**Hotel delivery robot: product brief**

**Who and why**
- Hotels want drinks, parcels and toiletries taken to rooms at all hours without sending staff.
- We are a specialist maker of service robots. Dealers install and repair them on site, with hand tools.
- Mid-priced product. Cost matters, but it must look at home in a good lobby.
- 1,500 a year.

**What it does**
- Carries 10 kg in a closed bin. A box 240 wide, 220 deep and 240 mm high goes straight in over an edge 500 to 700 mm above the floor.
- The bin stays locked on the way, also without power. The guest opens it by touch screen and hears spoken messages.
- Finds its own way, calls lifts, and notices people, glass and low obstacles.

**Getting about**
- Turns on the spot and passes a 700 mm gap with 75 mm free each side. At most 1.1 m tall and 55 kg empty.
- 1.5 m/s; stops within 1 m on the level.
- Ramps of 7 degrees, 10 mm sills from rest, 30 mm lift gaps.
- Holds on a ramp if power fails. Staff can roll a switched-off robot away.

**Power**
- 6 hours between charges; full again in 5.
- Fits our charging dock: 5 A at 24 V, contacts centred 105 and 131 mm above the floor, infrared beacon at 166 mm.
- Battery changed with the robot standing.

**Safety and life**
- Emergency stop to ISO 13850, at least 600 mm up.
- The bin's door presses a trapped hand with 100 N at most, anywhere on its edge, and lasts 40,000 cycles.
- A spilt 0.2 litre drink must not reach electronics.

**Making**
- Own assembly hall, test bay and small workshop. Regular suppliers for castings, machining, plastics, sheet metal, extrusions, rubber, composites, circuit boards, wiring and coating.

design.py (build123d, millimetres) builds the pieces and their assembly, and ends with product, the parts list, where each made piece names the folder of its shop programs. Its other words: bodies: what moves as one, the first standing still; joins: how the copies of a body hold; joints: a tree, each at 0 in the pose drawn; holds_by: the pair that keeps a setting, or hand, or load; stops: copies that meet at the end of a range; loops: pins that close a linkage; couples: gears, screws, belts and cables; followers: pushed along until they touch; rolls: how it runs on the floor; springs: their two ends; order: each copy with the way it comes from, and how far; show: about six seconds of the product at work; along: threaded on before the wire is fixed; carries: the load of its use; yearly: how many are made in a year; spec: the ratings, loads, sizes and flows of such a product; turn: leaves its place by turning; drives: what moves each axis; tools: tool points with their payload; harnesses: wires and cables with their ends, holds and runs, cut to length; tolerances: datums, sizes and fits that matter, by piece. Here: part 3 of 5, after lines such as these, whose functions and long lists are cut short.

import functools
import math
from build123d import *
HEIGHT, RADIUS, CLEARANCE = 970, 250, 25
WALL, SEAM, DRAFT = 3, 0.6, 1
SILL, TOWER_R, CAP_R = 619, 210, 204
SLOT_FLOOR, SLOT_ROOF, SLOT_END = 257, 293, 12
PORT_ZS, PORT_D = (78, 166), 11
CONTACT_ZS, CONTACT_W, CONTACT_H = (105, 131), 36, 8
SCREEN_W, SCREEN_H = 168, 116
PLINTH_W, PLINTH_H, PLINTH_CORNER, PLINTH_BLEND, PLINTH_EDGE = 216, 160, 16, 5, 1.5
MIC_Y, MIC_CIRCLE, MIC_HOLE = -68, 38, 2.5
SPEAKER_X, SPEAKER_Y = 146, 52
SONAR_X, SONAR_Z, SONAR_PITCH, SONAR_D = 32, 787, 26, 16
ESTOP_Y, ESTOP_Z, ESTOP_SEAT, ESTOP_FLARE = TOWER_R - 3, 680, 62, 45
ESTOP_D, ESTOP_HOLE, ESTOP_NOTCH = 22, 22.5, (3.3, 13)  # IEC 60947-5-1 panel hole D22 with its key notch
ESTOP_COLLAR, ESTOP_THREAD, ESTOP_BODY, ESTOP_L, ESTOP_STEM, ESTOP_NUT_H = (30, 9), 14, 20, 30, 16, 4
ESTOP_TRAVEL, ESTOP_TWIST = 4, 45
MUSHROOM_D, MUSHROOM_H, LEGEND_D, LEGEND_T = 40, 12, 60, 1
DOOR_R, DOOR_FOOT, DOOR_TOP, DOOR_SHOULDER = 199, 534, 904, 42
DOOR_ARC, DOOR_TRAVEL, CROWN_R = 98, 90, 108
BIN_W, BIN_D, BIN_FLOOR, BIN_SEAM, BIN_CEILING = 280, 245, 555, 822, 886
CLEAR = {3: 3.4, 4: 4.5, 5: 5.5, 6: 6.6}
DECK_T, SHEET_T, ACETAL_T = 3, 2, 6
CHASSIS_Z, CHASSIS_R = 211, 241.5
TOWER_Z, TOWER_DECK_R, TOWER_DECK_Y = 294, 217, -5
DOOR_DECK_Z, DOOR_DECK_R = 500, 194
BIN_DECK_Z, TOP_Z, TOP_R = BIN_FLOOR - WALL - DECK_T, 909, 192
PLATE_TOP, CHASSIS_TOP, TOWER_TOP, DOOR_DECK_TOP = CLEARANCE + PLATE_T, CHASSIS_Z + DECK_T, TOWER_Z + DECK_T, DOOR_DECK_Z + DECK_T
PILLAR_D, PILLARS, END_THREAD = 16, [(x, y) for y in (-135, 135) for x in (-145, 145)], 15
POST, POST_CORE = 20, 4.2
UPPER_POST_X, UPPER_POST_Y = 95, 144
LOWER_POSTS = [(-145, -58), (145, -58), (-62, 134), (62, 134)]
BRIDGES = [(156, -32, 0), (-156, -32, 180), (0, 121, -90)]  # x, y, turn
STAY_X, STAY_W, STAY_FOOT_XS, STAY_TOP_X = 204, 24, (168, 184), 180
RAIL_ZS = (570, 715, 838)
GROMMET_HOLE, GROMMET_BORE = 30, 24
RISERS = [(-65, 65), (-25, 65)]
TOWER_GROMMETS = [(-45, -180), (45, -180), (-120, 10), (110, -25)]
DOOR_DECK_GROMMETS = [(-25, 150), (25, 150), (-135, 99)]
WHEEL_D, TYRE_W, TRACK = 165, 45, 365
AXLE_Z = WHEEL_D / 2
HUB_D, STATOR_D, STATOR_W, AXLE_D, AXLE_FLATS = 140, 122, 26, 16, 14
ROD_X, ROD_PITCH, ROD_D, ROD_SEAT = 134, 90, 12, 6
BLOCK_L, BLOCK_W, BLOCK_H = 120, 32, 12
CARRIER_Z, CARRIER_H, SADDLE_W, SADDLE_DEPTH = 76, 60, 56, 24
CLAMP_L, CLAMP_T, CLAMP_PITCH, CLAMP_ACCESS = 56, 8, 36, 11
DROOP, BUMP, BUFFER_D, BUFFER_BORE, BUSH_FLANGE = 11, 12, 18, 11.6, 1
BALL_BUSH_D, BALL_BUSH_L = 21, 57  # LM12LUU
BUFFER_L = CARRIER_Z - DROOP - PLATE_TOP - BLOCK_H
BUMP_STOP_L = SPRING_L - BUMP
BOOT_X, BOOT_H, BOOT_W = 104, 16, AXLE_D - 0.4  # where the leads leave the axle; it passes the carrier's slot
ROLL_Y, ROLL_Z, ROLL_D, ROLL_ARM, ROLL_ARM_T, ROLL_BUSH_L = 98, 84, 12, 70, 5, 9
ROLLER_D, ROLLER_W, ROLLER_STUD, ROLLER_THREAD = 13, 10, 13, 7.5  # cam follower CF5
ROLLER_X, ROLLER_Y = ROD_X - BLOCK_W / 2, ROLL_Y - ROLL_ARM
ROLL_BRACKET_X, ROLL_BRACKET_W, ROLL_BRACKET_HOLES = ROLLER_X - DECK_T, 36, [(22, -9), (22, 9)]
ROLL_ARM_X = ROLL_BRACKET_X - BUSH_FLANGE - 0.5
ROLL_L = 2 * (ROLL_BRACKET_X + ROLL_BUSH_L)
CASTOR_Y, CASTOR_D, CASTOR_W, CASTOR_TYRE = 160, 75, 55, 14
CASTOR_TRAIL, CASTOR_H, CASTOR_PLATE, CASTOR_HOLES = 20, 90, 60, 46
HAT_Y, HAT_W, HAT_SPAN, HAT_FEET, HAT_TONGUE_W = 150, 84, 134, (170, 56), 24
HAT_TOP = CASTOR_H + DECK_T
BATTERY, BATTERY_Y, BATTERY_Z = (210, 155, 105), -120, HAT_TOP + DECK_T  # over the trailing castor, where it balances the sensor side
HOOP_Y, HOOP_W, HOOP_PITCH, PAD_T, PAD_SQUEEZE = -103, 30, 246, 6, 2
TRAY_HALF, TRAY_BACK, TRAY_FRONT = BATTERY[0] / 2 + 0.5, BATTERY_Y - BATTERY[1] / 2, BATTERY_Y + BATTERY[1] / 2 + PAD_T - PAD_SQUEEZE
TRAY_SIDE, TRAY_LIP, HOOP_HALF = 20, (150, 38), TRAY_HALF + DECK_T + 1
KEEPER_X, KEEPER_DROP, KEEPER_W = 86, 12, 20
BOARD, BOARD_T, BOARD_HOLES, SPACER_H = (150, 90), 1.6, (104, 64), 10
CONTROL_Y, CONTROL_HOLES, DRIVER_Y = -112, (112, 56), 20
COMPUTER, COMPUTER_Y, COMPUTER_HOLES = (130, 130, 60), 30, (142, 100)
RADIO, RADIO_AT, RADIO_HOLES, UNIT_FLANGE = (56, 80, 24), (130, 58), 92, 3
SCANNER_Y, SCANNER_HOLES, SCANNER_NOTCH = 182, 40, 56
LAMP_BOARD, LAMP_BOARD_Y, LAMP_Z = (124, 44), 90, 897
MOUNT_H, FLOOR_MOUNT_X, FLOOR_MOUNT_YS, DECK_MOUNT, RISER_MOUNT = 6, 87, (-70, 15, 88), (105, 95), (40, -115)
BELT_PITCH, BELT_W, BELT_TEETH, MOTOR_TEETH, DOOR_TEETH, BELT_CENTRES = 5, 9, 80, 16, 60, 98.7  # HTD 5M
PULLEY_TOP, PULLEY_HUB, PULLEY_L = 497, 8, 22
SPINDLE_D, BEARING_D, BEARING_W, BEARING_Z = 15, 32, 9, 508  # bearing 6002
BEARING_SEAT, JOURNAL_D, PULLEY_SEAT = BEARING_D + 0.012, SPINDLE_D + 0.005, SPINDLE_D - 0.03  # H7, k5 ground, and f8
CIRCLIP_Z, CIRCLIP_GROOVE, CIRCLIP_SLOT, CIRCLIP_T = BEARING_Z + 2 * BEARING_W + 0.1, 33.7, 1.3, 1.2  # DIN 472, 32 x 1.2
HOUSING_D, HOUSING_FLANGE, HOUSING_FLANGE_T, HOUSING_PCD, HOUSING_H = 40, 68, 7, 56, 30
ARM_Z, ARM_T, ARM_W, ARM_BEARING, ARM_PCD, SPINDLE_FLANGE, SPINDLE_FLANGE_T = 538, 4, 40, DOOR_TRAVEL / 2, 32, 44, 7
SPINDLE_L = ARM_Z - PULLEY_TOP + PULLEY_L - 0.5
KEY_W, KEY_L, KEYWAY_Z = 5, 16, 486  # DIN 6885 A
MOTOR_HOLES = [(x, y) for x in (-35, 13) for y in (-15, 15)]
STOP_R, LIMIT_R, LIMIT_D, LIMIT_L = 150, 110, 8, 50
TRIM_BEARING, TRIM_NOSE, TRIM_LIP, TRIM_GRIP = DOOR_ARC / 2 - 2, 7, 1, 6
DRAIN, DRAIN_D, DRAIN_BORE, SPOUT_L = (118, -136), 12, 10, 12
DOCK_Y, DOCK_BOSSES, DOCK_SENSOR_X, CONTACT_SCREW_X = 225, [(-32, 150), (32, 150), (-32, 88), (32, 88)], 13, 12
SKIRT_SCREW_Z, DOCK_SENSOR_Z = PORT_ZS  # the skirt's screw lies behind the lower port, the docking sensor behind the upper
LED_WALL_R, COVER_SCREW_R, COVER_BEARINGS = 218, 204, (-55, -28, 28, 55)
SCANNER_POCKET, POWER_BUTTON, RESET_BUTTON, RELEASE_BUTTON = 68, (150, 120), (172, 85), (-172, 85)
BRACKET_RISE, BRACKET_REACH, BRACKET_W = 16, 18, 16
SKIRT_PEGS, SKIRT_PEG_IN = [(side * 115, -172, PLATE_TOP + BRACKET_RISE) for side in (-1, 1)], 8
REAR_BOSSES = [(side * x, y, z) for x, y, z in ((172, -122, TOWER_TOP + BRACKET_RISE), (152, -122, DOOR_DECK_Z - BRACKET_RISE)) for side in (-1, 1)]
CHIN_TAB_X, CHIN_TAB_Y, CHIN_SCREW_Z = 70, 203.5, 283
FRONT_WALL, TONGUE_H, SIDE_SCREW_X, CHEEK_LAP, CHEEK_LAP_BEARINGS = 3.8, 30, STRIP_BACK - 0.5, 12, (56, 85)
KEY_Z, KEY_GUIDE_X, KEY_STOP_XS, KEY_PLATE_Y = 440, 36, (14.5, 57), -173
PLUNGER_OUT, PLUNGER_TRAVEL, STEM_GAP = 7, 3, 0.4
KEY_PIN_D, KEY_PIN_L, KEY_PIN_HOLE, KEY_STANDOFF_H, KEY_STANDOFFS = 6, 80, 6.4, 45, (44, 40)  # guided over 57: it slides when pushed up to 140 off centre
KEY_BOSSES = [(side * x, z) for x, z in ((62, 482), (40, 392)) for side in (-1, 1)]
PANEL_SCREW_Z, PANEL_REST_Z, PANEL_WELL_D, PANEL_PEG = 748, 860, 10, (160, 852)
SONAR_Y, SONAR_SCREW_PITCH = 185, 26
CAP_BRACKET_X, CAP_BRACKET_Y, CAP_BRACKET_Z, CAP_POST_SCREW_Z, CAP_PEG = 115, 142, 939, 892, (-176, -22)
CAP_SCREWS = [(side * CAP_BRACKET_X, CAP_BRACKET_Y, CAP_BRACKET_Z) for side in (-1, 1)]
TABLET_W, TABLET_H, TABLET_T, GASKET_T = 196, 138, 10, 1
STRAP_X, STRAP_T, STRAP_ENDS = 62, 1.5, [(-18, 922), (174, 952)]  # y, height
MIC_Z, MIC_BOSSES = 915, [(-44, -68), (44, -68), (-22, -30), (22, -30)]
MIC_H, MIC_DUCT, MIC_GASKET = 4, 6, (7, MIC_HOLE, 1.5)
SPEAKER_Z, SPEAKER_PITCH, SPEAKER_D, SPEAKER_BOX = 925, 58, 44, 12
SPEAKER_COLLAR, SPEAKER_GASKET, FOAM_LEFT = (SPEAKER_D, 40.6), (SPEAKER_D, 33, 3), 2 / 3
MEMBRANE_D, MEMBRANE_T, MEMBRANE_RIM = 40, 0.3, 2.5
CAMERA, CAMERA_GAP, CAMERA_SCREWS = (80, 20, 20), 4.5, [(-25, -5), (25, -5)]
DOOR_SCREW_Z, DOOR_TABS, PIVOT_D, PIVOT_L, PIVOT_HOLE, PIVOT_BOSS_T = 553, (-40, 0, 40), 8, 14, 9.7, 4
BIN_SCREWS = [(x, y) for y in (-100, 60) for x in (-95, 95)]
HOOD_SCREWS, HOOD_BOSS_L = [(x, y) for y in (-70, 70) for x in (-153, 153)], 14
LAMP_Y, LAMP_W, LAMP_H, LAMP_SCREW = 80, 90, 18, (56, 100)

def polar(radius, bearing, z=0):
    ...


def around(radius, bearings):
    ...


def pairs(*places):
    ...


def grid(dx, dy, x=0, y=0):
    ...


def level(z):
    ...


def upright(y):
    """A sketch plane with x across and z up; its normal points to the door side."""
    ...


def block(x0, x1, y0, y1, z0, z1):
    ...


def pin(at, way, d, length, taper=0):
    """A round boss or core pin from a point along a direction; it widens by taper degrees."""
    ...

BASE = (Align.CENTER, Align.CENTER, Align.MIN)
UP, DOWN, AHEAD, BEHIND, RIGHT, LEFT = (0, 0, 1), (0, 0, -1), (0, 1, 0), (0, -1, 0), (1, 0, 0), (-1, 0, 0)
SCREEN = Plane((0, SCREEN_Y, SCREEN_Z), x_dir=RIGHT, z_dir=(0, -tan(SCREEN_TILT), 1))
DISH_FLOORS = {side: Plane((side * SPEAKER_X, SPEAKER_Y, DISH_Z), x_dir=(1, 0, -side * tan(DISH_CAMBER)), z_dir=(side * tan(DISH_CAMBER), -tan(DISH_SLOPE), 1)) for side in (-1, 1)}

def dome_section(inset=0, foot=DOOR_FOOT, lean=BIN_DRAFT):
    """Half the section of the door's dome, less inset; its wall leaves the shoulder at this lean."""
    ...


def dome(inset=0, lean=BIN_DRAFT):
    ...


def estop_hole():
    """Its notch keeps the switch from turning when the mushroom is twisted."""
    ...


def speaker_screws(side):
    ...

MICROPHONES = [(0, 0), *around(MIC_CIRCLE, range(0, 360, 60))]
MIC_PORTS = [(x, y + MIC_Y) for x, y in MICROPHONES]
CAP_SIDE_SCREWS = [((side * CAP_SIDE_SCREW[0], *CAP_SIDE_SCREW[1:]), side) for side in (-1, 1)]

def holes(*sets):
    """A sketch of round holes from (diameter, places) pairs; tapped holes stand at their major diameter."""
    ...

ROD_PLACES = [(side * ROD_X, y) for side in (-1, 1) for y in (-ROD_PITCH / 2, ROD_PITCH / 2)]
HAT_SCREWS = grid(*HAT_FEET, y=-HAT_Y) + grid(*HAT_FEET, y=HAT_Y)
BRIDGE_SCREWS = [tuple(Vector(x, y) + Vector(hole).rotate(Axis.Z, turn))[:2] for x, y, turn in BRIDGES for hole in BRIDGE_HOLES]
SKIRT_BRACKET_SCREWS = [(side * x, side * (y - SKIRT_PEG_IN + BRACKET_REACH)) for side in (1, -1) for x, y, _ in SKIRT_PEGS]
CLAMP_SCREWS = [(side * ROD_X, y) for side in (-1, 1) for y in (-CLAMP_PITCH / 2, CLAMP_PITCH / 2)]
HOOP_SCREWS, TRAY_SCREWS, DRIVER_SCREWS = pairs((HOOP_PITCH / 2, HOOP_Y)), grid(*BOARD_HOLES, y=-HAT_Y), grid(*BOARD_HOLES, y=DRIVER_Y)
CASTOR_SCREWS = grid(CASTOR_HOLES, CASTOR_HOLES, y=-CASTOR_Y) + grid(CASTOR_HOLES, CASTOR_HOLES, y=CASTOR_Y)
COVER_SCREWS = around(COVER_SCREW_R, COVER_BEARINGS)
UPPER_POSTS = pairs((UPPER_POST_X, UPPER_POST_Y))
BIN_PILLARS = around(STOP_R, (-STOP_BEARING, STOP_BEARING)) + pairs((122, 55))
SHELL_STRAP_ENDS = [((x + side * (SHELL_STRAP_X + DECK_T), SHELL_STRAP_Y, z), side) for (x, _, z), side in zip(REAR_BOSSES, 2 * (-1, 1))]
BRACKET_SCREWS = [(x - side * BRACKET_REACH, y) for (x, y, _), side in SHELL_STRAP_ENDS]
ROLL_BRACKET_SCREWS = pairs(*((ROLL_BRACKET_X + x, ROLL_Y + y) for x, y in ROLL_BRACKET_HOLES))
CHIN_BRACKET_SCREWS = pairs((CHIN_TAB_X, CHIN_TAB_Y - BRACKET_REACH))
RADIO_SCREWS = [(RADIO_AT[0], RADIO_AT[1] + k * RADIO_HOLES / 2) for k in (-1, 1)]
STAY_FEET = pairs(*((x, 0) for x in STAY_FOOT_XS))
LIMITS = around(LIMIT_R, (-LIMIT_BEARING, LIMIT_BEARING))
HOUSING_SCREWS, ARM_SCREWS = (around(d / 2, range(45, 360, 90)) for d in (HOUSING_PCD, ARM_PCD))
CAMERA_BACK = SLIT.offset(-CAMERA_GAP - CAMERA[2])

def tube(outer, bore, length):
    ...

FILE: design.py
def make_door_spindle():
    """Its origin is the face that carries the door's arm."""
    step, shoulder = BEARING_Z - ARM_Z, BEARING_Z + 2 * BEARING_W - ARM_Z
    with BuildPart() as part:
        with BuildSketch(Plane.XZ) as sketch:
            Polygon((0, -SPINDLE_L), (PULLEY_SEAT / 2, -SPINDLE_L), (PULLEY_SEAT / 2, step - 1), (JOURNAL_D / 2, step), (JOURNAL_D / 2, shoulder), (9.5, shoulder),
                    (9.5, -SPINDLE_FLANGE_T), (SPINDLE_FLANGE / 2, -SPINDLE_FLANGE_T), (SPINDLE_FLANGE / 2, 0), (6, 0), (6, ARM_T), (0, ARM_T), align=None)
            chamfer(sketch.vertices().filter_by(lambda v: v.X > 1 and (v.Y < 1 - SPINDLE_L or v.Y > 1 or v.X > 10)), 0.5)
        revolve(axis=Axis.Z)
        extrude(holes((4, ARM_SCREWS)), -SPINDLE_FLANGE_T, mode=Mode.SUBTRACT)
        add([pin((0, 0, -SPINDLE_L), UP, 5, END_THREAD), pin((0, 0, -SPINDLE_L), UP, 4.2, END_THREAD + 3)], mode=Mode.SUBTRACT)
        with BuildSketch(Plane.YZ.offset(SPINDLE_D / 2 - 3)):
            with Locations((0, KEYWAY_Z - ARM_Z)):
                SlotOverall(KEY_L, KEY_W, rotation=90)
        extrude(amount=KEY_W, mode=Mode.SUBTRACT)
    return part.part


def make_charging_strip():
    with BuildPart() as part:
        Box(CONTACT_W, CONTACT_H, RADIUS - DOCK_Y, align=BASE)
        fillet(part.edges().filter_by(Axis.X), 1)
        for d, depth in ((3, 9), (2.5, 11)):
            extrude(holes((d, pairs((CONTACT_SCREW_X, 0)))), depth, mode=Mode.SUBTRACT)
    return part.part


def make_lamp_lens():
    with BuildPart() as part:
        with BuildSketch():
            SlotOverall(LAMP_W + 8, LAMP_H + 8)
        extrude(amount=1.5)
        with BuildSketch():
            SlotOverall(LAMP_W - 0.4, LAMP_H - 0.4)
        extrude(amount=-WALL, taper=2)
        with BuildSketch(level(1.5)):
            SlotOverall(LAMP_W - 3.4, LAMP_H - 3.4)
        extrude(amount=-WALL, taper=2, mode=Mode.SUBTRACT)
    return part.part


def circuit_board(size, places):
    with BuildPart() as part:
        with BuildSketch():
            RectangleRounded(*size, 3)
        extrude(amount=BOARD_T)
        extrude(holes((CLEAR[3], places)), BOARD_T, mode=Mode.SUBTRACT)
    return part.part


LAMP_HOLES = pairs((LAMP_SCREW[0], LAMP_SCREW[1] - LAMP_BOARD_Y))


def make_power_board():
    return circuit_board(BOARD, grid(*BOARD_HOLES))


def make_control_board():
    return circuit_board(BOARD, grid(*CONTROL_HOLES))


def make_lamp_board():
    return circuit_board(LAMP_BOARD, LAMP_HOLES)


# ---------------------------------------------------------------- bought units

# The hub motor's origin is the middle of its tyre; z points out along the axle, x up.
HUB_BEARING, HUB_BEARING_Z = (35, 17, 10), 14  # 6003-2RS
HUB_BRAKE, HUB_BRAKE_Z = (83.5, 47, 17), 0  # on the stator's web, round the rotor's bearing boss


def make_hub_stator():
    shoulder, boot = ROD_X + BLOCK_W / 2 - TRACK / 2, BOOT_X - TRACK / 2
    with BuildPart() as part:
        with BuildSketch(level(-STATOR_W / 2)):  # 27 wound teeth
            Circle(STATOR_D / 2)
            Circle(HUB_BRAKE[0] / 2 + 0.5, mode=Mode.SUBTRACT)
            with PolarLocations(STATOR_D / 2, 27):
                Rectangle(30, 2.5, mode=Mode.SUBTRACT)
        extrude(amount=STATOR_W)
        add(pin((0, 0, HUB_BRAKE_Z), DOWN, HUB_BRAKE[0] + 3, 6))
        add([pin((0, 0, shoulder), UP, HUB_BEARING[1] - 0.06, HUB_BEARING_Z + 5 - shoulder), pin((0, 0, shoulder), UP, 22, 8)])
        Cylinder(10, 2 * HUB_BEARING_Z - HUB_BEARING[2] - 0.2)
        with BuildSketch(level(shoulder)):
            Circle(AXLE_D / 2)
            Rectangle(AXLE_FLATS, AXLE_D, mode=Mode.INTERSECT)
        extrude(amount=boot - shoulder)
        add(block(-AXLE_FLATS / 2, BOOT_H, -BOOT_W / 2, BOOT_W / 2, boot - 10, boot + 8))
    return part.part


def make_hub_rotor():
    half, seat, gap = TYRE_W / 2, HUB_BEARING[0] / 2, STATOR_D / 2 + 0.6
    inner = HUB_BEARING_Z - HUB_BEARING[2] / 2
    outer = inner + HUB_BEARING[2]
    with BuildPart() as part:
        with BuildSketch(Plane.XZ):
            Polygon((10, -half), (HUB_D / 2, -half), (HUB_D / 2, half), (0, half), (0, outer + 1), (14, outer + 1), (14, outer), (seat, outer), (seat, inner), (seat + 4, inner), (seat + 4, outer),
                    (gap, outer), (gap, -outer), (seat + 4, -outer), (seat + 4, -inner), (seat, -inner), (seat, -outer), (10, -outer), align=None)
        revolve(axis=Axis.Z)
        extrude(level(half) * holes((6, around(HUB_D / 2 - 4.5, range(0, 360, 60)))), -1.5, mode=Mode.SUBTRACT)
    return part.part


def make_hub_tyre():
    with BuildPart() as part:
        Cylinder(WHEEL_D / 2, TYRE_W)
        fillet(part.edges().filter_by(GeomType.CIRCLE), 8)
        Hole(HUB_D / 2)
    return part.part


def make_guide_bush():
    with BuildPart() as part:
        Cylinder(BALL_BUSH_D / 2 - 0.015, BALL_BUSH_L, align=BASE)
        chamfer(part.edges().filter_by(GeomType.CIRCLE), 0.4)
        with Locations(level(5.5), level(BALL_BUSH_L - 6.8)):
            add(tube(BALL_BUSH_D + 1, BALL_BUSH_D - 1, 1.3), mode=Mode.SUBTRACT)
        Hole(ROD_D / 2 + 0.02)
    return part.part


def make_roller():
    with BuildPart() as part:
        add([pin((0, 0, 0), DOWN, 5, ROLLER_STUD), pin((0, 0, 0), UP, 9.5, ROLLER_W), pin((0, 0, 0.5), UP, ROLLER_D, ROLLER_W - 1)])
        with BuildSketch(level(ROLLER_W)):
            RegularPolygon(1.5, 6, major_radius=False)
        extrude(amount=-3, mode=Mode.SUBTRACT)
    return part.part


def make_castor_plate():
    with BuildPart() as part:
        with BuildSketch():
            RectangleRounded(CASTOR_PLATE, CASTOR_PLATE, 6)
        extrude(amount=-3)
        extrude(holes((6, grid(CASTOR_HOLES, CASTOR_HOLES))), -3, mode=Mode.SUBTRACT)
        add([pin((0, 0, 0), DOWN, 36, 8), pin((0, 0, 0), DOWN, 10, 34)])
    return part.part


def make_castor_fork():
    axle = (-CASTOR_TRAIL, CASTOR_D / 2 - CASTOR_H)
    with BuildPart() as part:
        with BuildSketch(Plane.YZ) as sketch:
            Polygon((14, -12), (-14, -12), (axle[0] - 14, axle[1]), (axle[0] - 8, axle[1] - 14), (14, axle[1] + 4), align=None)
            fillet(sketch.vertices().filter_by(lambda v: v.Y < -20), 8)
        extrude(amount=CASTOR_W / 2 - CASTOR_TYRE - 0.3, both=True)
        add(pin((0, 0, -8.1), DOWN, 40, 5))
        add([pin((0, 0, 0), DOWN, 10.1, 35), pin((-CASTOR_W / 2, *axle), RIGHT, 8.1, CASTOR_W)], mode=Mode.SUBTRACT)
    return part.part


def make_castor_wheels():
    with BuildPart() as part:
        with Locations([(0, 0, k * (CASTOR_W - CASTOR_TYRE) / 2) for k in (-1, 1)]):
            Cylinder(CASTOR_D / 2, CASTOR_TYRE)
        fillet(part.edges().filter_by(GeomType.CIRCLE), 4)
        Cylinder(4, CASTOR_W - 2)
    return part.part


def case(length, width, height, corner=3):
    with BuildPart() as part:
        with BuildSketch():
            RectangleRounded(length, width, corner)
        extrude(amount=height)
    return part.part


GAUGE_SOCKET, BATTERY_SOCKET = (Vector(side * (BATTERY[0] / 2 + 3), 22 - BATTERY[1] / 2, BATTERY[2] - 30) for side in (-1, 1))


def make_battery():
    with BuildPart() as part:
        Box(*BATTERY, align=BASE)
        fillet(part.edges(), 4)
        with Locations((BATTERY_SOCKET + GAUGE_SOCKET) / 2):  # XT60 on the right, JST PH 3 on the left
            Box(2 * BATTERY_SOCKET.X, 22, 12)
    return part.part


DRIVER_H = 30
DRIVER_SOCKETS = {"left phases": (-36, -28), "right phases": (36, -28), "left encoder": (-36, -4), "right encoder": (36, -4), "supply": (22, 28), "bus": (-22, 28)}


def make_servo_driver():
    with BuildPart() as part:
        add(case(*BOARD, DRIVER_H - 2))
        with Locations(level(DRIVER_H - 2)):
            with Locations(grid(*BOARD_HOLES)):
                CounterBoreHole(CLEAR[3] / 2, 5, DRIVER_H - 2 - BOARD_T)
            with Locations(list(DRIVER_SOCKETS.values())):
                Box(16, 18, 2, align=BASE)
            with Locations((0, -20)), GridLocations(7, 0, 7, 1):
                Box(4, 50, 16, mode=Mode.SUBTRACT)
    return part.part


COMPUTER_PORT_Z = 42


def make_computer():
    length, width, height = COMPUTER
    with BuildPart() as part:
        add([case(*COMPUTER), case(COMPUTER_HOLES[0] + 12, width - 10, UNIT_FLANGE)])
        extrude(holes((3.6, grid(*COMPUTER_HOLES))), UNIT_FLANGE, mode=Mode.SUBTRACT)
        with Locations((0, 0, height)), GridLocations(8, 0, 15, 1):
            Box(5, width, 16, mode=Mode.SUBTRACT)
    return part.part


def make_radio():
    with BuildPart() as part:
        add([case(*RADIO), case(20, RADIO_HOLES + 12, UNIT_FLANGE)])
        extrude(holes((3.6, [(0, -RADIO_HOLES / 2), (0, RADIO_HOLES / 2)])), UNIT_FLANGE, mode=Mode.SUBTRACT)
    return part.part


def make_antenna():
    with BuildPart() as part:
        Cylinder(5, 16, align=BASE)
        Cone(4.5, 3, 105, align=BASE)
        fillet(part.edges().sort_by(Axis.Z)[-1], 2)
    return part.part


def make_laser_scanner():
    with BuildPart() as part:
        add(case(50, 50, 35, 4))
        with Locations(level(35)):
            Cone(21.5, 20, 33, align=BASE)
            with Locations(grid(SCANNER_HOLES, SCANNER_HOLES)):
                CounterBoreHole(CLEAR[3] / 2, 3.4, 35 - BOARD_T)
        fillet(part.edges().sort_by(Axis.Z)[-1], 3)
    return part.part


def make_depth_camera():
    with BuildPart() as part:
        add(case(*CAMERA))
        extrude(holes((3, CAMERA_SCREWS)), 7, mode=Mode.SUBTRACT)
        extrude(level(CAMERA[2]) * holes((8, [(x, 0) for x in (-27, -8, 27)])), -1, mode=Mode.SUBTRACT)
    return part.part

def make_ultrasonic_sensor():
    with BuildPart() as part:
        with Locations(level(-BOARD_T)):
            add(case(46, 33, BOARD_T, 2))
        extrude(holes((SONAR_D, pairs((SONAR_PITCH / 2, 0)))), 12)
        extrude(level(12) * holes((SONAR_D - 4, pairs((SONAR_PITCH / 2, 0)))), -1, mode=Mode.SUBTRACT)
        extrude(holes((CLEAR[3], [(0, -SONAR_SCREW_PITCH / 2), (0, SONAR_SCREW_PITCH / 2)])), -BOARD_T, mode=Mode.SUBTRACT)
        add(block(-6, 6, -2.5, 2.5, -7, -BOARD_T))  # JST PH 4
    return part.part


def make_dock_sensor():
    """Two infrared eyes side by side in one barrel, behind the skirt's upper port."""
    with BuildPart() as part:
        with Locations(level(-3)):
            add(case(2 * DOCK_SENSOR_X + 10, 14, 3))
        add(pin((0, 0, 0), UP, PORT_D - 1, 30))
        extrude(holes((CLEAR[3], pairs((DOCK_SENSOR_X, 0)))), -3, mode=Mode.SUBTRACT)
        with Locations((0, 0, -12)):  # JST PH 4, from the side
            Box(10, 12, 9, align=BASE)
    return part.part


TABLET_HUMP = (100, 50, 11)


def make_tablet():
    with BuildPart() as part:
        with Locations(level(-TABLET_T)):
            add(case(TABLET_W, TABLET_H, TABLET_T, 8))
        with Locations((0, -TABLET_HUMP[1] / 2 - 5, -TABLET_T - TABLET_HUMP[2])):  # its sockets
            add(case(*TABLET_HUMP))
    return part.part


def make_speaker():
    with BuildPart() as part:
        with BuildSketch():
            SlotCenterToCenter(SPEAKER_PITCH, 9)
        extrude(amount=-BOARD_T)
        add(pin((0, 0, 0), DOWN, SPEAKER_D, SPEAKER_BOX))
        add(pin((0, 0, 0), DOWN, SPEAKER_GASKET[1], 4, -60), mode=Mode.SUBTRACT)
        extrude(holes((CLEAR[3], pairs((SPEAKER_PITCH / 2, 0)))), -BOARD_T, mode=Mode.SUBTRACT)
    return part.part


def make_speaker_membrane():
    with BuildPart() as part:
        Cylinder(MEMBRANE_D / 2, MEMBRANE_T, align=BASE)
    return part.part


def make_microphone_array():
    with BuildPart() as part:
        add(pin((0, 0, 0), DOWN, 98, BOARD_T))
        extrude(holes((MIC_DUCT, MICROPHONES)), MIC_H)
        extrude(holes((CLEAR[3], [(x, y - MIC_Y) for x, y in MIC_BOSSES])), -BOARD_T, mode=Mode.SUBTRACT)
        add(block(-6, 6, 42, 48, 0, 5))  # JST PH 4
    return part.part


def make_door_trim():
    """The soft channel on the door's leading edge; y points the way the door shuts."""
    with BuildPart() as part:
        with BuildSketch(Plane.XZ):
            for inset, mode in ((-TRIM_LIP, Mode.ADD), (WALL + TRIM_LIP, Mode.SUBTRACT)):
                add(Plane.XZ.to_local_coords(dome_section(inset)), mode=mode)
            with Locations((CROWN_R + 4, SILL + 2)):
                Rectangle(RADIUS, HEIGHT, align=Align.MIN, mode=Mode.INTERSECT)
        extrude(amount=TRIM_NOSE, both=True)
        fillet(part.edges().group_by(Axis.Y)[-1].filter_by(lambda e: e.length > 10), 2)
        split(bisect_by=upright(-TRIM_GRIP), keep=Keep.BOTTOM)
        add((dome() - dome(WALL)) & block(0, RADIUS, -RADIUS, 0, SILL, HEIGHT), mode=Mode.SUBTRACT)
    return part.part


def make_circlip():
    outer = CIRCLIP_GROOVE / 2
    lugs = around(outer - 2.9, (-25, 25))
    with BuildPart() as part:
        with BuildSketch():
            Circle(outer)
            with Locations((0, -0.6)):
                Circle(outer - 2.6, mode=Mode.SUBTRACT)
            with Locations(lugs):
                Circle(2.5)
                Circle(1.25, mode=Mode.SUBTRACT)
            Rectangle(7, CIRCLIP_GROOVE, align=(Align.CENTER, Align.MAX), mode=Mode.SUBTRACT)
        extrude(amount=CIRCLIP_T)
    return part.part


def make_led_strip():
    with BuildPart() as part:
        Cone(LED_WALL_R + 0.6, LED_WALL_R + 0.7, 10, align=BASE)
        with Locations(level(5)), PolarLocations(LED_WALL_R + 1, 60):
            Box(2, 5, 5)
        Cone(LED_WALL_R - 0.28, LED_WALL_R - 0.18, 10, align=BASE, mode=Mode.SUBTRACT)
    return part.part


def make_door_motor():
    """Gearbox, motor and encoder; the shaft points down from the mounting face."""
    with BuildPart() as part:
        with Locations((-11, 0)):
            add(case(58, 40, 33))
        add([pin((-40, 0, 17), LEFT, 31.5, 52), pin((-92, 0, 17), LEFT, 28, 12), pin((0, 0, 0), DOWN, 13, 1)])
        extrude(holes((4, MOTOR_HOLES)), 7, mode=Mode.SUBTRACT)
        add(pin((0, 0, -1), UP, 8.1, 31), mode=Mode.SUBTRACT)
    return part.part


def make_door_motor_shaft():
    with BuildPart() as part:
        add(pin((0, 0, 29.9), DOWN, 8, 57))
        chamfer(part.edges().filter_by(GeomType.CIRCLE), 0.4)
        add(block(3, 5, -4, 4, -30, -4), mode=Mode.SUBTRACT)
    return part.part


def pulley_radius(teeth):
    return teeth * BELT_PITCH / math.tau - 0.57  # HTD 5M: the pitch line lies in the belt


def pulley(teeth, hub, bore):
    """The hub's end is at z = 0, the teeth lie below it."""
    radius = pulley_radius(teeth)
    with BuildPart() as part:
        with BuildSketch(level(-PULLEY_HUB)):
            Circle(radius)
            with PolarLocations(radius - 0.6, teeth):
                Circle(1.55, mode=Mode.SUBTRACT)
        extrude(amount=PULLEY_HUB - PULLEY_L)
        add([pin((0, 0, 0), DOWN, hub, PULLEY_HUB), pin((0, 0, -PULLEY_HUB), DOWN, 2 * radius + 4, 1.5), pin((0, 0, -PULLEY_L), UP, 2 * radius + 4, 1.5)])
        Hole(bore / 2)
    return part.part


def make_motor_pulley():
    with BuildPart() as part:
        add(pulley(MOTOR_TEETH, 18, 8))
        add(pin((0, 0, -PULLEY_HUB / 2), RIGHT, 4, 10), mode=Mode.SUBTRACT)
    return part.part


def make_door_pulley():
    with BuildPart() as part:
        add(pulley(DOOR_TEETH, 40, SPINDLE_D))
        add(block(0, SPINDLE_D / 2 + 2.3, -KEY_W / 2, KEY_W / 2, -PULLEY_L, 0), mode=Mode.SUBTRACT)
    return part.part


def make_door_belt():
    large, small = pulley_radius(DOOR_TEETH), pulley_radius(MOTOR_TEETH)
    lean = math.degrees(math.asin((large - small) / BELT_CENTRES))
    run = lambda side, grow: (polar(large + grow, side * (90 + lean)), polar(small + grow, side * (90 + lean)) + Vector(0, BELT_CENTRES))
    with BuildPart() as part:
        with BuildSketch():
            for grow, mode in ((1.7, Mode.ADD), (0, Mode.SUBTRACT)):
                left, right = run(-1, grow), run(1, grow)
                with BuildLine():
                    Line(left)
                    Line(right)
                    ThreePointArc(left[0], (0, -large - grow), right[0])
                    ThreePointArc(left[1], (0, BELT_CENTRES + small + grow), right[1])
                make_face(mode=mode)
            for start, end in (run(-1, -0.1), run(1, -0.1)):
                with Locations([start + (end - start).normalized() * BELT_PITCH * k for k in range(3, 17)]):
                    Circle(1.5)
        extrude(amount=BELT_W / 2, both=True)
    return part.part


def make_pulley_key():
    with BuildPart() as part:
        with BuildSketch():
            SlotOverall(KEY_L, KEY_W)
        extrude(amount=KEY_W)
    return part.part


SWITCH_L = 28


def make_switch_body():
    """16 mm panel switch; the panel's face is at z = 0."""
    with BuildPart() as part:
        add([pin((0, 0, 0), UP, 19, 2), pin((0, 0, 0), DOWN, 16, 14), pin((0, 0, 0), DOWN, 14, SWITCH_L)])
        add(pin((0, 0, 2), DOWN, 12.1, 10 + PLUNGER_TRAVEL), mode=Mode.SUBTRACT)
    return part.part


def make_switch_plunger():
    with BuildPart() as part:
        add(pin((0, 0, -8), UP, 12, 8 + PLUNGER_OUT))
        fillet(part.edges().sort_by(Axis.Z)[-1], 0.8)
    return part.part


def make_emergency_stop_switch():
    """Its collar bears on the yellow plate at z = 0, and a lug lies in the panel's notch"""
    with BuildPart() as part:
        add([pin((0, 0, 0), UP, *ESTOP_COLLAR), pin((0, 0, 0), DOWN, ESTOP_D, ESTOP_THREAD), pin((0, 0, 0), DOWN, ESTOP_BODY, ESTOP_L)])
        with BuildSketch():
            Rectangle(ESTOP_NOTCH[0] - 0.5, ESTOP_NOTCH[1] - 0.3, align=(Align.CENTER, Align.MIN))
        extrude(amount=-LEGEND_T - WALL)
        add(pin((0, 0, -ESTOP_TRAVEL), UP, ESTOP_STEM + 0.1, ESTOP_COLLAR[1] + ESTOP_TRAVEL), mode=Mode.SUBTRACT)
    return part.part


def make_emergency_stop_button():
    """The mushroom: it locks when pushed, and is freed by a twist of its fluted rim"""
    under = ESTOP_COLLAR[1] + ESTOP_TRAVEL + 1
    with BuildPart() as part:
        add(pin((0, 0, under), UP, MUSHROOM_D, MUSHROOM_H))
        fillet(part.edges().sort_by(Axis.Z)[-1], MUSHROOM_H / 2)
        extrude(level(under) * holes((6, around(MUSHROOM_D / 2 + 2, range(0, 360, 30)))), MUSHROOM_H, mode=Mode.SUBTRACT)
        add(pin((0, 0, 0), UP, ESTOP_STEM, under))
    return part.part


def make_legend_plate():
    """The yellow ground of the mushroom"""
    with BuildPart() as part:
        Cylinder(LEGEND_D / 2, LEGEND_T, align=BASE)
        extrude(estop_hole(), LEGEND_T, mode=Mode.SUBTRACT)
    return part.part


def make_key_pin():
    with BuildPart() as part:
        Cylinder(KEY_PIN_D / 2, KEY_PIN_L, align=BASE)
        chamfer(part.edges().filter_by(GeomType.CIRCLE), 0.4)
        add(pin((0, 0, 0), UP, 4, 7), mode=Mode.SUBTRACT)
    return part.part


def make_pivot_bush():
    """A slit bush that clips into the door's crown."""
    grip = PIVOT_BOSS_T + 0.2
    with BuildPart() as part:
        add([flanged(PIVOT_D, 9.6, grip, 13, BUSH_FLANGE), pin((0, 0, -grip), DOWN, 10.4, 1.5, -20)])
        Hole(PIVOT_D / 2)
        add(block(0, PIVOT_D, -1.2, 1.2, -PIVOT_L, PIVOT_L), mode=Mode.SUBTRACT)
    return part.part


def make_limit_switch():
    with BuildPart() as part:
        Cylinder(LIMIT_D / 2, LIMIT_L, align=BASE)
        chamfer(part.edges().filter_by(GeomType.CIRCLE), 0.5)
    return part.part


def make_grommet():
    with BuildPart() as part:
        with Locations(level(-2.5)):
            add(tube(GROMMET_HOLE + 5, GROMMET_BORE, DECK_T + 5))
        fillet(part.edges().filter_by(GeomType.CIRCLE), 1.5)
        add(tube(GROMMET_HOLE + 8, GROMMET_HOLE, DECK_T), mode=Mode.SUBTRACT)
    return part.part


def make_tie_mount():
    with BuildPart() as part:
        add([case(20, 20, 2), block(-4, 4, -4.5, 4.5, 2, MOUNT_H)])
        add(block(-4, 4, -2.5, 2.5, 2, MOUNT_H - 1.5), mode=Mode.SUBTRACT)
    return part.part


def make_board_spacer(height=SPACER_H):
    with BuildPart() as part:
        with BuildSketch():
            RegularPolygon(5.5 / 2, 6, major_radius=False)
        extrude(amount=height)
        add(pin((0, 0, 0), DOWN, 3, 5))
        add(pin((0, 0, height), DOWN, 3, 7), mode=Mode.SUBTRACT)
    return part.part


def flanged(bore, outer, length, flange, thick):
    """A bush or clinch nut: the flange stands on z = 0, the shank goes down."""
    with BuildPart() as part:
        add([pin((0, 0, 0), UP, flange, thick), pin((0, 0, 0), DOWN, outer, length)])
        Hole(bore / 2)
    return part.part


def nut(d, flats, height):
    with BuildPart() as part:
        with BuildSketch():
            RegularPolygon(flats / 2, 6, major_radius=False)
            Circle(d / 2, mode=Mode.SUBTRACT)
        extrude(amount=height)
    return part.part


@functools.cache
def screw(name):
    """A standard screw by its name; the face that bears is at z = 0 and the shank points down."""
    kind, size = name.split()
    d, length = (float(v) for v in size.lstrip("M").split("x"))
    head, high = {"ISO4762": (1.5 * d + 1, d), "ISO7380": (1.9 * d, 0.55 * d), "TAPPING": (1.89 * d, 0.83 * d), "WAFER": (2 * d, 0.8)}.get(kind, (0, 0))
    with BuildPart() as part:
        add(pin((0, 0, 0), DOWN, d, length))
        if kind == "ISO10642":
            add(pin((0, 0, 0), DOWN, 2.24 * d, 0.62 * d, -45))
        if head:
            Cylinder(head / 2, high, align=BASE)
            fillet(part.edges().sort_by(Axis.Z)[-1], d / 10 if kind in ("ISO4762", "WAFER") else d * 0.4)
        with BuildSketch(level(high)):
            RegularPolygon(d * (0.4 if kind == "ISO4762" else 0.27), 6, major_radius=False)
        extrude(amount=-d * 0.4, mode=Mode.SUBTRACT)
    return part.part


# ---------------------------------------------------------------- where the copies lie


def at(point, up=UP, across=None):
    across = across or (AHEAD if abs(Vector(up).X) > 0.99 else RIGHT if abs(Vector(up).X) < 0.01 else UP)
    return Plane(point, x_dir=across, z_dir=up).location


def on(z, places, up=UP):
    return [at((x, y, z), up) for x, y in places]


def facing(y, places, way):
    return [at((x, y, z), way) for x, z in places]


def fore_and_aft(places):
    return [Rot(0, 0, turn) * place for turn in (0, 180) for place in places]


def behind_strips(x, depth):
    """A place behind each charging strip, facing inward."""
    return [at((x, side * (DOCK_Y - depth), z), (0, -side, 0)) for side in SIDES for z in CONTACT_ZS]


SIDES = (-1, 1)
DOOR_OPEN = Rot(0, 0, -DOOR_TRAVEL)
BATTERY_AT, KEEPER_Z = Vector(0, BATTERY_Y, BATTERY_Z), HAT_TOP - KEEPER_DROP
DRIVER_Z, SHELF_Z, CONTROL_Z, SCANNER_Z = PLATE_TOP + SPACER_H, HAT_TOP + SPACER_H, TOWER_TOP + SPACER_H, CHASSIS_TOP + SPACER_H
CLAMP_Z, CARRIER_TOP = AXLE_Z - AXLE_FLATS / 2 - CLAMP_T, CARRIER_Z + CARRIER_H
SPACERS = on(PLATE_TOP, DRIVER_SCREWS) + on(HAT_TOP, grid(*BOARD_HOLES, y=HAT_Y)) + on(CHASSIS_TOP, grid(SCANNER_HOLES, SCANNER_HOLES, y=SCANNER_Y)) + on(TOWER_TOP, grid(*CONTROL_HOLES, y=CONTROL_Y))
HUBS = [at((side * TRACK / 2, 0, AXLE_Z), (side, 0, 0), UP) for side in SIDES]
CASTORS = on(CASTOR_H, [(0, -CASTOR_Y), (0, CASTOR_Y)])
DOCK_BACK, DOCK_Z = ACETAL_T - DOCK_Y, sum(PORT_ZS) / 2
KEY_BACK = KEY_PLATE_Y + ACETAL_T
KEY_BRIDGE_BACK, KEY_PINS = KEY_BACK + KEY_STANDOFF_H + ACETAL_T, pairs((KEY_GUIDE_X, KEY_Z))
SHIELD_SWITCH = at((0, KEY_PLATE_Y, KEY_Z), BEHIND)
ESTOP = at((0, ESTOP_Y + LEGEND_T, ESTOP_Z), AHEAD, LEFT)
POWER_SWITCH, RESET_SWITCH, RELEASE_SWITCH = on(SLOT_FLOOR, (POWER_BUTTON, RESET_BUTTON, RELEASE_BUTTON))
TABLET = SCREEN.offset(-WALL - GASKET_T)
DOOR_MOTOR = at((0, BELT_CENTRES, DOOR_DECK_TOP))
WASHER_T = {4: 1, 5: 1.6}

PLACES = {
    "Base plate": [Pos(0, 0, CLEARANCE)],
    "Castor bracket": fore_and_aft([Pos(0, -HAT_Y, PLATE_TOP) * Rot(0, 0, 180)]),
    "Frame nut": on(HAT_TOP, CASTOR_SCREWS) + on(CHASSIS_TOP + DECK_T, BRIDGE_SCREWS) + on(TOWER_Z - DECK_T, BRIDGE_SCREWS, DOWN),
    "Castor plate": CASTORS,
    "Castor fork": CASTORS,
    "Castor wheels": [at((0, side * CASTOR_Y - CASTOR_TRAIL, CASTOR_D / 2), RIGHT) for side in SIDES],
    "Guide block": on(PLATE_TOP, pairs((ROD_X, 0))) + on(CHASSIS_Z, pairs((ROD_X, 0)), DOWN),
    "Guide rod": on(PLATE_TOP + BLOCK_H - ROD_SEAT, ROD_PLACES),
    "Buffer": on(PLATE_TOP + BLOCK_H, ROD_PLACES) + on(BIN_DECK_Z - BUFFER_L, BIN_PILLARS[:2]),
    "Bump stop": on(CHASSIS_Z - BLOCK_H - BUMP_STOP_L, ROD_PLACES),
    "Wheel carrier": on(CARRIER_Z, pairs((ROD_X, 0))),
    "Guide bush": on(CARRIER_Z, ROD_PLACES),
    "Roller": [at((side * ROLLER_X, ROLLER_Y, ROLL_Z), (-side, 0, 0)) for side in SIDES],
    "Roll bar": [at((-ROLL_L / 2, ROLL_Y, ROLL_Z), RIGHT)],
    "Roll arm": [at((side * ROLL_ARM_X, ROLL_Y, ROLL_Z), (-side, 0, 0), (0, 0, side)) for side in SIDES],
    "Roll bush": [at((side * ROLL_BRACKET_X, ROLL_Y, ROLL_Z), (-side, 0, 0)) for side in SIDES],
    "Roll bracket": [at((side * ROLL_BRACKET_X, ROLL_Y, PLATE_TOP), UP, (side, 0, 0)) for side in SIDES],
    "Wheel spring": on(CARRIER_TOP, ROD_PLACES),
    "Axle clamp": on(CLAMP_Z, pairs((ROD_X, 0))),
    "Hub stator": HUBS,
    "Hub rotor": HUBS,
    "Hub tyre": HUBS,
    "Hub brake": [hub * Pos(0, 0, HUB_BRAKE_Z) for hub in HUBS],
    "Hub bearing": [hub * Pos(0, 0, side * HUB_BEARING_Z - HUB_BEARING[2] / 2) for hub in HUBS for side in SIDES],
    "Battery tray": [Pos(0, 0, HAT_TOP)],
    "Battery": [Pos(BATTERY_AT)],
    "Battery pad": [Pos(0, HOOP_Y, BATTERY_Z + BATTERY[2] - PAD_SQUEEZE), at((0, TRAY_FRONT, HAT_TOP + TRAY_LIP[1] - HOOP_W / 2), BEHIND)],
    "Battery strap": [Pos(0, HOOP_Y, PLATE_TOP)],
    "Battery keeper": [at((0, TRAY_BACK, KEEPER_Z), BEHIND)],
    "Tie mount": on(PLATE_TOP, pairs(*((FLOOR_MOUNT_X, y) for y in FLOOR_MOUNT_YS))) + on(CHASSIS_TOP, pairs(DECK_MOUNT, RISER_MOUNT)),
    "Board spacer": SPACERS,
    "Power board": [Pos(0, HAT_Y, SHELF_Z) * Rot(0, 0, 180)],
    "Servo driver": [Pos(0, DRIVER_Y, DRIVER_Z)],
    "Deck pillar": on(PLATE_TOP, PILLARS),
    "Chassis deck": [Pos(0, 0, CHASSIS_Z)],
    "Grommet": on(CHASSIS_Z, RISERS) + on(TOWER_Z, TOWER_GROMMETS) + on(DOOR_DECK_Z, DOOR_DECK_GROMMETS),
    "Scanner bridge": [Pos(x, y, CHASSIS_TOP) * Rot(0, 0, turn) for x, y, turn in BRIDGES],
    "Laser scanner": [Pos(0, SCANNER_Y, SCANNER_Z)],
    "Skirt": fore_and_aft([Pos()]),
    "Light ring": fore_and_aft([Pos()]),
    "Contact carrier": [at((0, y, DOCK_Z), BEHIND) for y in (DOCK_BACK, DOCK_Y)],
    "Charging strip": fore_and_aft([at((0, -DOCK_Y, z), BEHIND) for z in CONTACT_ZS]),
    "Terminal post": behind_strips(CONTACT_SCREW_X, 0),
    "Dock sensor": fore_and_aft([at((0, DOCK_BACK, DOCK_SENSOR_Z), BEHIND)]),
    "LED strip": [Pos(0, 0, 226)],
    "Power switch": [POWER_SWITCH],
    "Power button": [POWER_SWITCH],
    "Reset switch": [RESET_SWITCH],
    "Reset button": [RESET_SWITCH],
    "Brake release switch": [RELEASE_SWITCH],
    "Brake release button": [RELEASE_SWITCH],
    "Switch nut": [POWER_SWITCH * Pos(0, 0, -WALL - 3), SHIELD_SWITCH * Pos(0, 0, -ACETAL_T - 3), RESET_SWITCH * Pos(0, 0, -WALL - 3), RELEASE_SWITCH * Pos(0, 0, -WALL - 3)],
    "Tower deck": [Pos(0, 0, TOWER_Z)],
    "Lower post": on(TOWER_TOP, LOWER_POSTS),
    "Cover bracket": [at((x, y, z - up * BRACKET_RISE), (0, 0, up), (0, side * up, 0)) for ((x, y, z), side), up in zip(SHELL_STRAP_ENDS, (1, 1, -1, -1))],
    "Skirt bracket": fore_and_aft([Pos(x, y - SKIRT_PEG_IN, PLATE_TOP) for x, y, _ in SKIRT_PEGS]),
    "Shell strap": [at(boss, (0, 0, side), (side, 0, 0)) for boss, side in zip(REAR_BOSSES, 2 * SIDES)],
    "Chin bracket": on(TOWER_Z, pairs((CHIN_TAB_X, CHIN_TAB_Y)), DOWN),
    "Computer": [Pos(0, COMPUTER_Y, TOWER_TOP)],
    "Radio": on(TOWER_TOP, [RADIO_AT]),
    "Antenna": on(TOWER_TOP + RADIO[2], [(RADIO_AT[0] + 18, RADIO_AT[1] + dy) for dy in (-28, 0, 28)]),
    "Control board": [Pos(0, CONTROL_Y, CONTROL_Z)],
    "Door deck": [Pos(0, 0, DOOR_DECK_Z)],
    "Bearing housing": [Pos(0, 0, DOOR_DECK_Z)],
    "Spindle bearing outer": [Pos(0, 0, BEARING_Z + k * BEARING_W) for k in range(2)],
    "Spindle bearing inner": [Pos(0, 0, BEARING_Z + k * BEARING_W) for k in range(2)],
    "Bearing circlip": [Pos(0, 0, CIRCLIP_Z)],
    "Door spindle": [Pos(0, 0, ARM_Z)],
    "Pulley spacer": [Pos(0, 0, PULLEY_TOP)],
    "Pulley key": [at((SPINDLE_D / 2 - 3, 0, KEYWAY_Z), RIGHT, UP)],
    "Door pulley": [Pos(0, 0, PULLEY_TOP)],
    "Pulley washer": [at((0, 0, PULLEY_TOP - PULLEY_L), DOWN)],
    "Door motor": [DOOR_MOTOR],
    "Door motor shaft": [DOOR_MOTOR],
    "Motor pulley": [Pos(0, BELT_CENTRES, PULLEY_TOP)],
    "Door belt": [Pos(0, 0, PULLEY_TOP - (PULLEY_HUB + PULLEY_L) / 2)],
    "Door carrier": [Pos(0, 0, ARM_Z) * DOOR_OPEN],
    "Limit switch": on(ARM_Z - 1.5 - LIMIT_L, LIMITS),
    "Limit switch nut": on(DOOR_DECK_TOP, LIMITS) + on(DOOR_DECK_Z, LIMITS, DOWN),
    "Drain tube": on(CLEARANCE, [DRAIN]),
    "Bin pillar": on(DOOR_DECK_TOP, BIN_PILLARS),
    "Bin deck": [Pos(0, 0, BIN_DECK_Z)],
    "Clinch nut": on(CHASSIS_Z, COVER_SCREWS, DOWN) + on(BIN_DECK_Z, BIN_SCREWS, DOWN),
    "Upper post": on(DOOR_DECK_TOP, UPPER_POSTS),
    "Cable rail": facing(UPPER_POST_Y + POST / 2, [(0, z) for z in RAIL_ZS], AHEAD),
    "Ultrasonic sensor": facing(SONAR_Y, pairs((SONAR_X, SONAR_Z)), AHEAD),
    "Lamp lens": [Pos(0, LAMP_Y, BIN_CEILING + WALL)],
    "Lamp board": [at((0, LAMP_BOARD_Y, LAMP_Z + BOARD_T), DOWN, LEFT)],
    "Door": [DOOR_OPEN],
    "Door trim": [DOOR_OPEN * Rot(0, 0, TRIM_BEARING - 90)],
    "Pivot bush": [Pos(0, 0, DOOR_TOP)],
    "Pivot pin": [Pos(0, 0, TOP_Z - PIVOT_L)],
    "Side stay": fore_and_aft([Pos(STAY_X, 0, DOOR_DECK_TOP)]),
    "Top frame": [Pos(0, 0, TOP_Z)],
    "Cap bracket": on(CAP_BRACKET_Z, pairs(((CAP_BRACKET_X + UPPER_POST_X) / 2, CAP_BRACKET_Y))),
    "Depth camera": [CAMERA_BACK.location],
    "Screen gasket": [TABLET.offset(-0.5).location],
    "Lean label": [SCREEN.location * Pos(0, -(SCREEN_H + PLINTH_H) / 4, 0)],
    "Tablet": [TABLET.location],
    "Tablet strap": [Pos(side * STRAP_X, *STRAP_ENDS[0]) for side in SIDES],
    "Speaker": on(SPEAKER_Z, pairs((SPEAKER_X, SPEAKER_Y))),
    "Speaker gasket": on(SPEAKER_Z, pairs((SPEAKER_X, SPEAKER_Y))),
    "Speaker membrane": [floor.offset(-WALL - MEMBRANE_T).shift_origin(Axis(floor.origin, UP)).location for floor in DISH_FLOORS.values()],
    "Microphone array": [Pos(0, MIC_Y, MIC_Z)],
    "Microphone gasket": on(MIC_Z + MIC_H, MIC_PORTS),
    "Key plate": [at((0, KEY_BACK, KEY_Z), BEHIND)],
    "Key spring": facing(KEY_PLATE_Y, KEY_PINS, BEHIND),
    "Key pin": facing(KEY_BRIDGE_BACK, KEY_PINS, BEHIND),
    "Key standoff": facing(KEY_BACK, grid(*KEY_STANDOFFS, y=KEY_Z), AHEAD),
    "Key bridge": [at((0, KEY_BRIDGE_BACK, KEY_Z), BEHIND)],
    "Key washer": facing(KEY_BRIDGE_BACK, KEY_PINS, AHEAD),
    "Shield switch": [SHIELD_SWITCH],
    "Shield plunger": [SHIELD_SWITCH],
    "Emergency stop switch": [ESTOP],
    "Emergency stop button": [ESTOP],
    "Legend plate": [ESTOP * Pos(0, 0, -LEGEND_T)],
    "Panel nut": [ESTOP * Pos(0, 0, -LEGEND_T - FRONT_WALL - ESTOP_NUT_H)],
    "Side strip": fore_and_aft([Pos()]),
}

# Screws: standard and places
SCREWS = {
    "Castor screw": ("ISO7380 M5x8", on(CASTOR_H - 3, CASTOR_SCREWS, DOWN)),
    "Castor bracket screw": ("ISO4762 M5x8", on(PLATE_TOP + DECK_T, HAT_SCREWS)),
    "Rod foot screw": ("ISO10642 M5x20", on(CLEARANCE, ROD_PLACES, DOWN)),
    "Pillar foot screw": ("ISO10642 M5x16", on(CLEARANCE, PILLARS, DOWN)),
    "Clamp screw": ("ISO4762 M6x20", on(CLAMP_Z, CLAMP_SCREWS, DOWN)),
    "Roll bracket screw": ("ISO4762 M5x8", on(PLATE_TOP + DECK_T, ROLL_BRACKET_SCREWS)),
    "Battery strap screw": ("ISO4762 M5x8", on(PLATE_TOP + DECK_T, HOOP_SCREWS)),
    "Tray screw": ("ISO10642 M3x8", on(BATTERY_Z, TRAY_SCREWS)),
    "Keeper screw": ("ISO4762 M4x8", facing(TRAY_BACK - DECK_T, pairs((KEEPER_X, KEEPER_Z)), BEHIND)),
    "Board screw": ("ISO4762 M3x6", [spacer * Pos(0, 0, SPACER_H + BOARD_T) for spacer in SPACERS]),
    "Rod head screw": ("ISO4762 M5x20", on(CHASSIS_TOP, ROD_PLACES)),
    "Pillar head screw": ("ISO4762 M5x12", on(CHASSIS_TOP, PILLARS)),
    "Bridge screw": ("ISO4762 M5x8", on(CHASSIS_Z, BRIDGE_SCREWS, DOWN) + on(TOWER_TOP, BRIDGE_SCREWS)),
    "Contact screw": ("ISO4762 M3x12", behind_strips(-CONTACT_SCREW_X, ACETAL_T)),
    "Terminal screw": ("ISO4762 M3x6", behind_strips(CONTACT_SCREW_X, SPACER_H)),
    "Contact carrier screw": ("TAPPING 3.5x16", fore_and_aft(facing(DOCK_BACK, DOCK_BOSSES, AHEAD))),
    "Dock sensor screw": ("TAPPING 2.9x9.5", fore_and_aft(facing(DOCK_BACK + 3, pairs((DOCK_SENSOR_X, DOCK_SENSOR_Z)), AHEAD))),
    "Skirt bracket screw": ("ISO10642 M3x10", on(CLEARANCE, SKIRT_BRACKET_SCREWS, DOWN)),
    "Skirt screw": ("ISO7380 M4x10", fore_and_aft([at((0, -DOCK_Y, SKIRT_SCREW_Z), BEHIND)])),
    "Base cover screw": ("ISO7380 M4x8", on(CHASSIS_TOP + WALL, COVER_SCREWS)),
    "Post screw": ("ISO4762 M5x12", on(TOWER_Z, LOWER_POSTS, DOWN) + on(DOOR_DECK_TOP, LOWER_POSTS) + on(DOOR_DECK_Z, UPPER_POSTS, DOWN) + on(TOP_Z + SHEET_T, UPPER_POSTS)),
    "Bracket screw": ("ISO4762 M3x6", on(TOWER_Z, BRACKET_SCREWS[:2], DOWN) + on(TOWER_TOP, CHIN_BRACKET_SCREWS) + on(DOOR_DECK_TOP, BRACKET_SCREWS[2:])),
    "Unit screw": ("ISO4762 M3x6", on(TOWER_TOP + UNIT_FLANGE, grid(*COMPUTER_HOLES, y=COMPUTER_Y) + RADIO_SCREWS)),
    "Housing screw": ("ISO4762 M3x10", on(DOOR_DECK_TOP + HOUSING_FLANGE_T, HOUSING_SCREWS)),
    "Pulley screw": ("ISO4762 M5x12", on(PULLEY_TOP - PULLEY_L - WASHER_T[5], [(0, 0)], DOWN)),
    "Motor screw": ("ISO4762 M4x8", on(DOOR_DECK_Z, [(x, y + BELT_CENTRES) for x, y in MOTOR_HOLES], DOWN)),
    "Pulley set screw": ("ISO4026 M4x6", [at((9, BELT_CENTRES, PULLEY_TOP - PULLEY_HUB / 2), RIGHT)]),
    "Arm screw": ("ISO4762 M4x10", on(ARM_Z + ARM_T, ARM_SCREWS)),

    "Bin pillar screw": ("ISO4762 M3x10", on(DOOR_DECK_Z, BIN_PILLARS, DOWN)),
    "Bin deck screw": ("ISO10642 M3x10", on(BIN_DECK_Z + DECK_T, BIN_PILLARS)),
    "Rail screw": ("ISO7380 M4x8", facing(UPPER_POST_Y + POST / 2 + SHEET_T, pairs(*((UPPER_POST_X, z) for z in RAIL_ZS)), AHEAD)),
    "Sonar screw": ("TAPPING 2.9x9.5", facing(SONAR_Y - BOARD_T, grid(2 * SONAR_X, SONAR_SCREW_PITCH, y=SONAR_Z), BEHIND)),
    "Sensor panel screw": ("ISO7380 M4x10", facing(UPPER_POST_Y + POST / 2 + WALL, pairs((UPPER_POST_X, PANEL_SCREW_Z)), AHEAD)),
    "Bin screw": ("ISO10642 M4x10", on(BIN_FLOOR, BIN_SCREWS)),
    "Lamp screw": ("TAPPING 2.9x9.5", on(LAMP_Z + BOARD_T, pairs(LAMP_SCREW))),
    "Hood screw": ("TAPPING 3.5x16", on(BIN_SEAM + WALL, HOOD_SCREWS)),
    "Door screw": ("WAFER M3x8", [DOOR_OPEN * at(polar(DOOR_R - 0.2, b, DOOR_SCREW_Z), polar(1, b)) for b in DOOR_TABS]),
    "Stay screw": ("ISO4762 M3x6", on(DOOR_DECK_Z, STAY_FEET, DOWN) + on(TOP_Z + SHEET_T, pairs((STAY_TOP_X, 0)))),
    "Pivot screw": ("ISO4762 M4x10", on(TOP_Z + SHEET_T, [(0, 0)])),
    "Camera screw": ("ISO4762 M3x6", [CAMERA_BACK.location * Pos(x, y, -SHEET_T) * Rot(180, 0, 0) for x, y in CAMERA_SCREWS]),
    "Strap screw": ("TAPPING 3.5x9.5", [at((side * STRAP_X, y, z - STRAP_T), DOWN) for side in SIDES for y, z in STRAP_ENDS]),
    "Audio screw": ("TAPPING 2.9x9.5", on(MIC_Z - BOARD_T, MIC_BOSSES, DOWN) + [at((x, y, z - BOARD_T), DOWN) for side in SIDES for x, y, z in speaker_screws(side)]),
    "Cap screw": ("TAPPING 3.5x9.5", [at(place, DOWN) for place in CAP_SCREWS]),
    "Cap bracket screw": ("ISO7380 M4x8", facing(UPPER_POST_Y + POST / 2 + SHEET_T, pairs((UPPER_POST_X, CAP_POST_SCREW_Z)), AHEAD)),
    "Cap side screw": ("ISO10642 M3x8", [at(place, (side, 0, 0)) for place, side in CAP_SIDE_SCREWS]),
    "Key bridge screw": ("ISO4762 M3x12", facing(KEY_BRIDGE_BACK, grid(*KEY_STANDOFFS, y=KEY_Z), AHEAD)),
    "Key screw": ("ISO4762 M4x6", facing(KEY_BRIDGE_BACK + WASHER_T[4], KEY_PINS, AHEAD)),
    "Key plate screw": ("TAPPING 3.5x16", facing(KEY_BACK, KEY_BOSSES, AHEAD)),
    "Rear shell screw": ("TAPPING 3.5x16", [at((x, y + DECK_T, z), AHEAD) for x, y, z in REAR_BOSSES]),
    "Shell strap screw": ("ISO7380 M4x8", [at(place, (side, 0, 0)) for place, side in SHELL_STRAP_ENDS]),
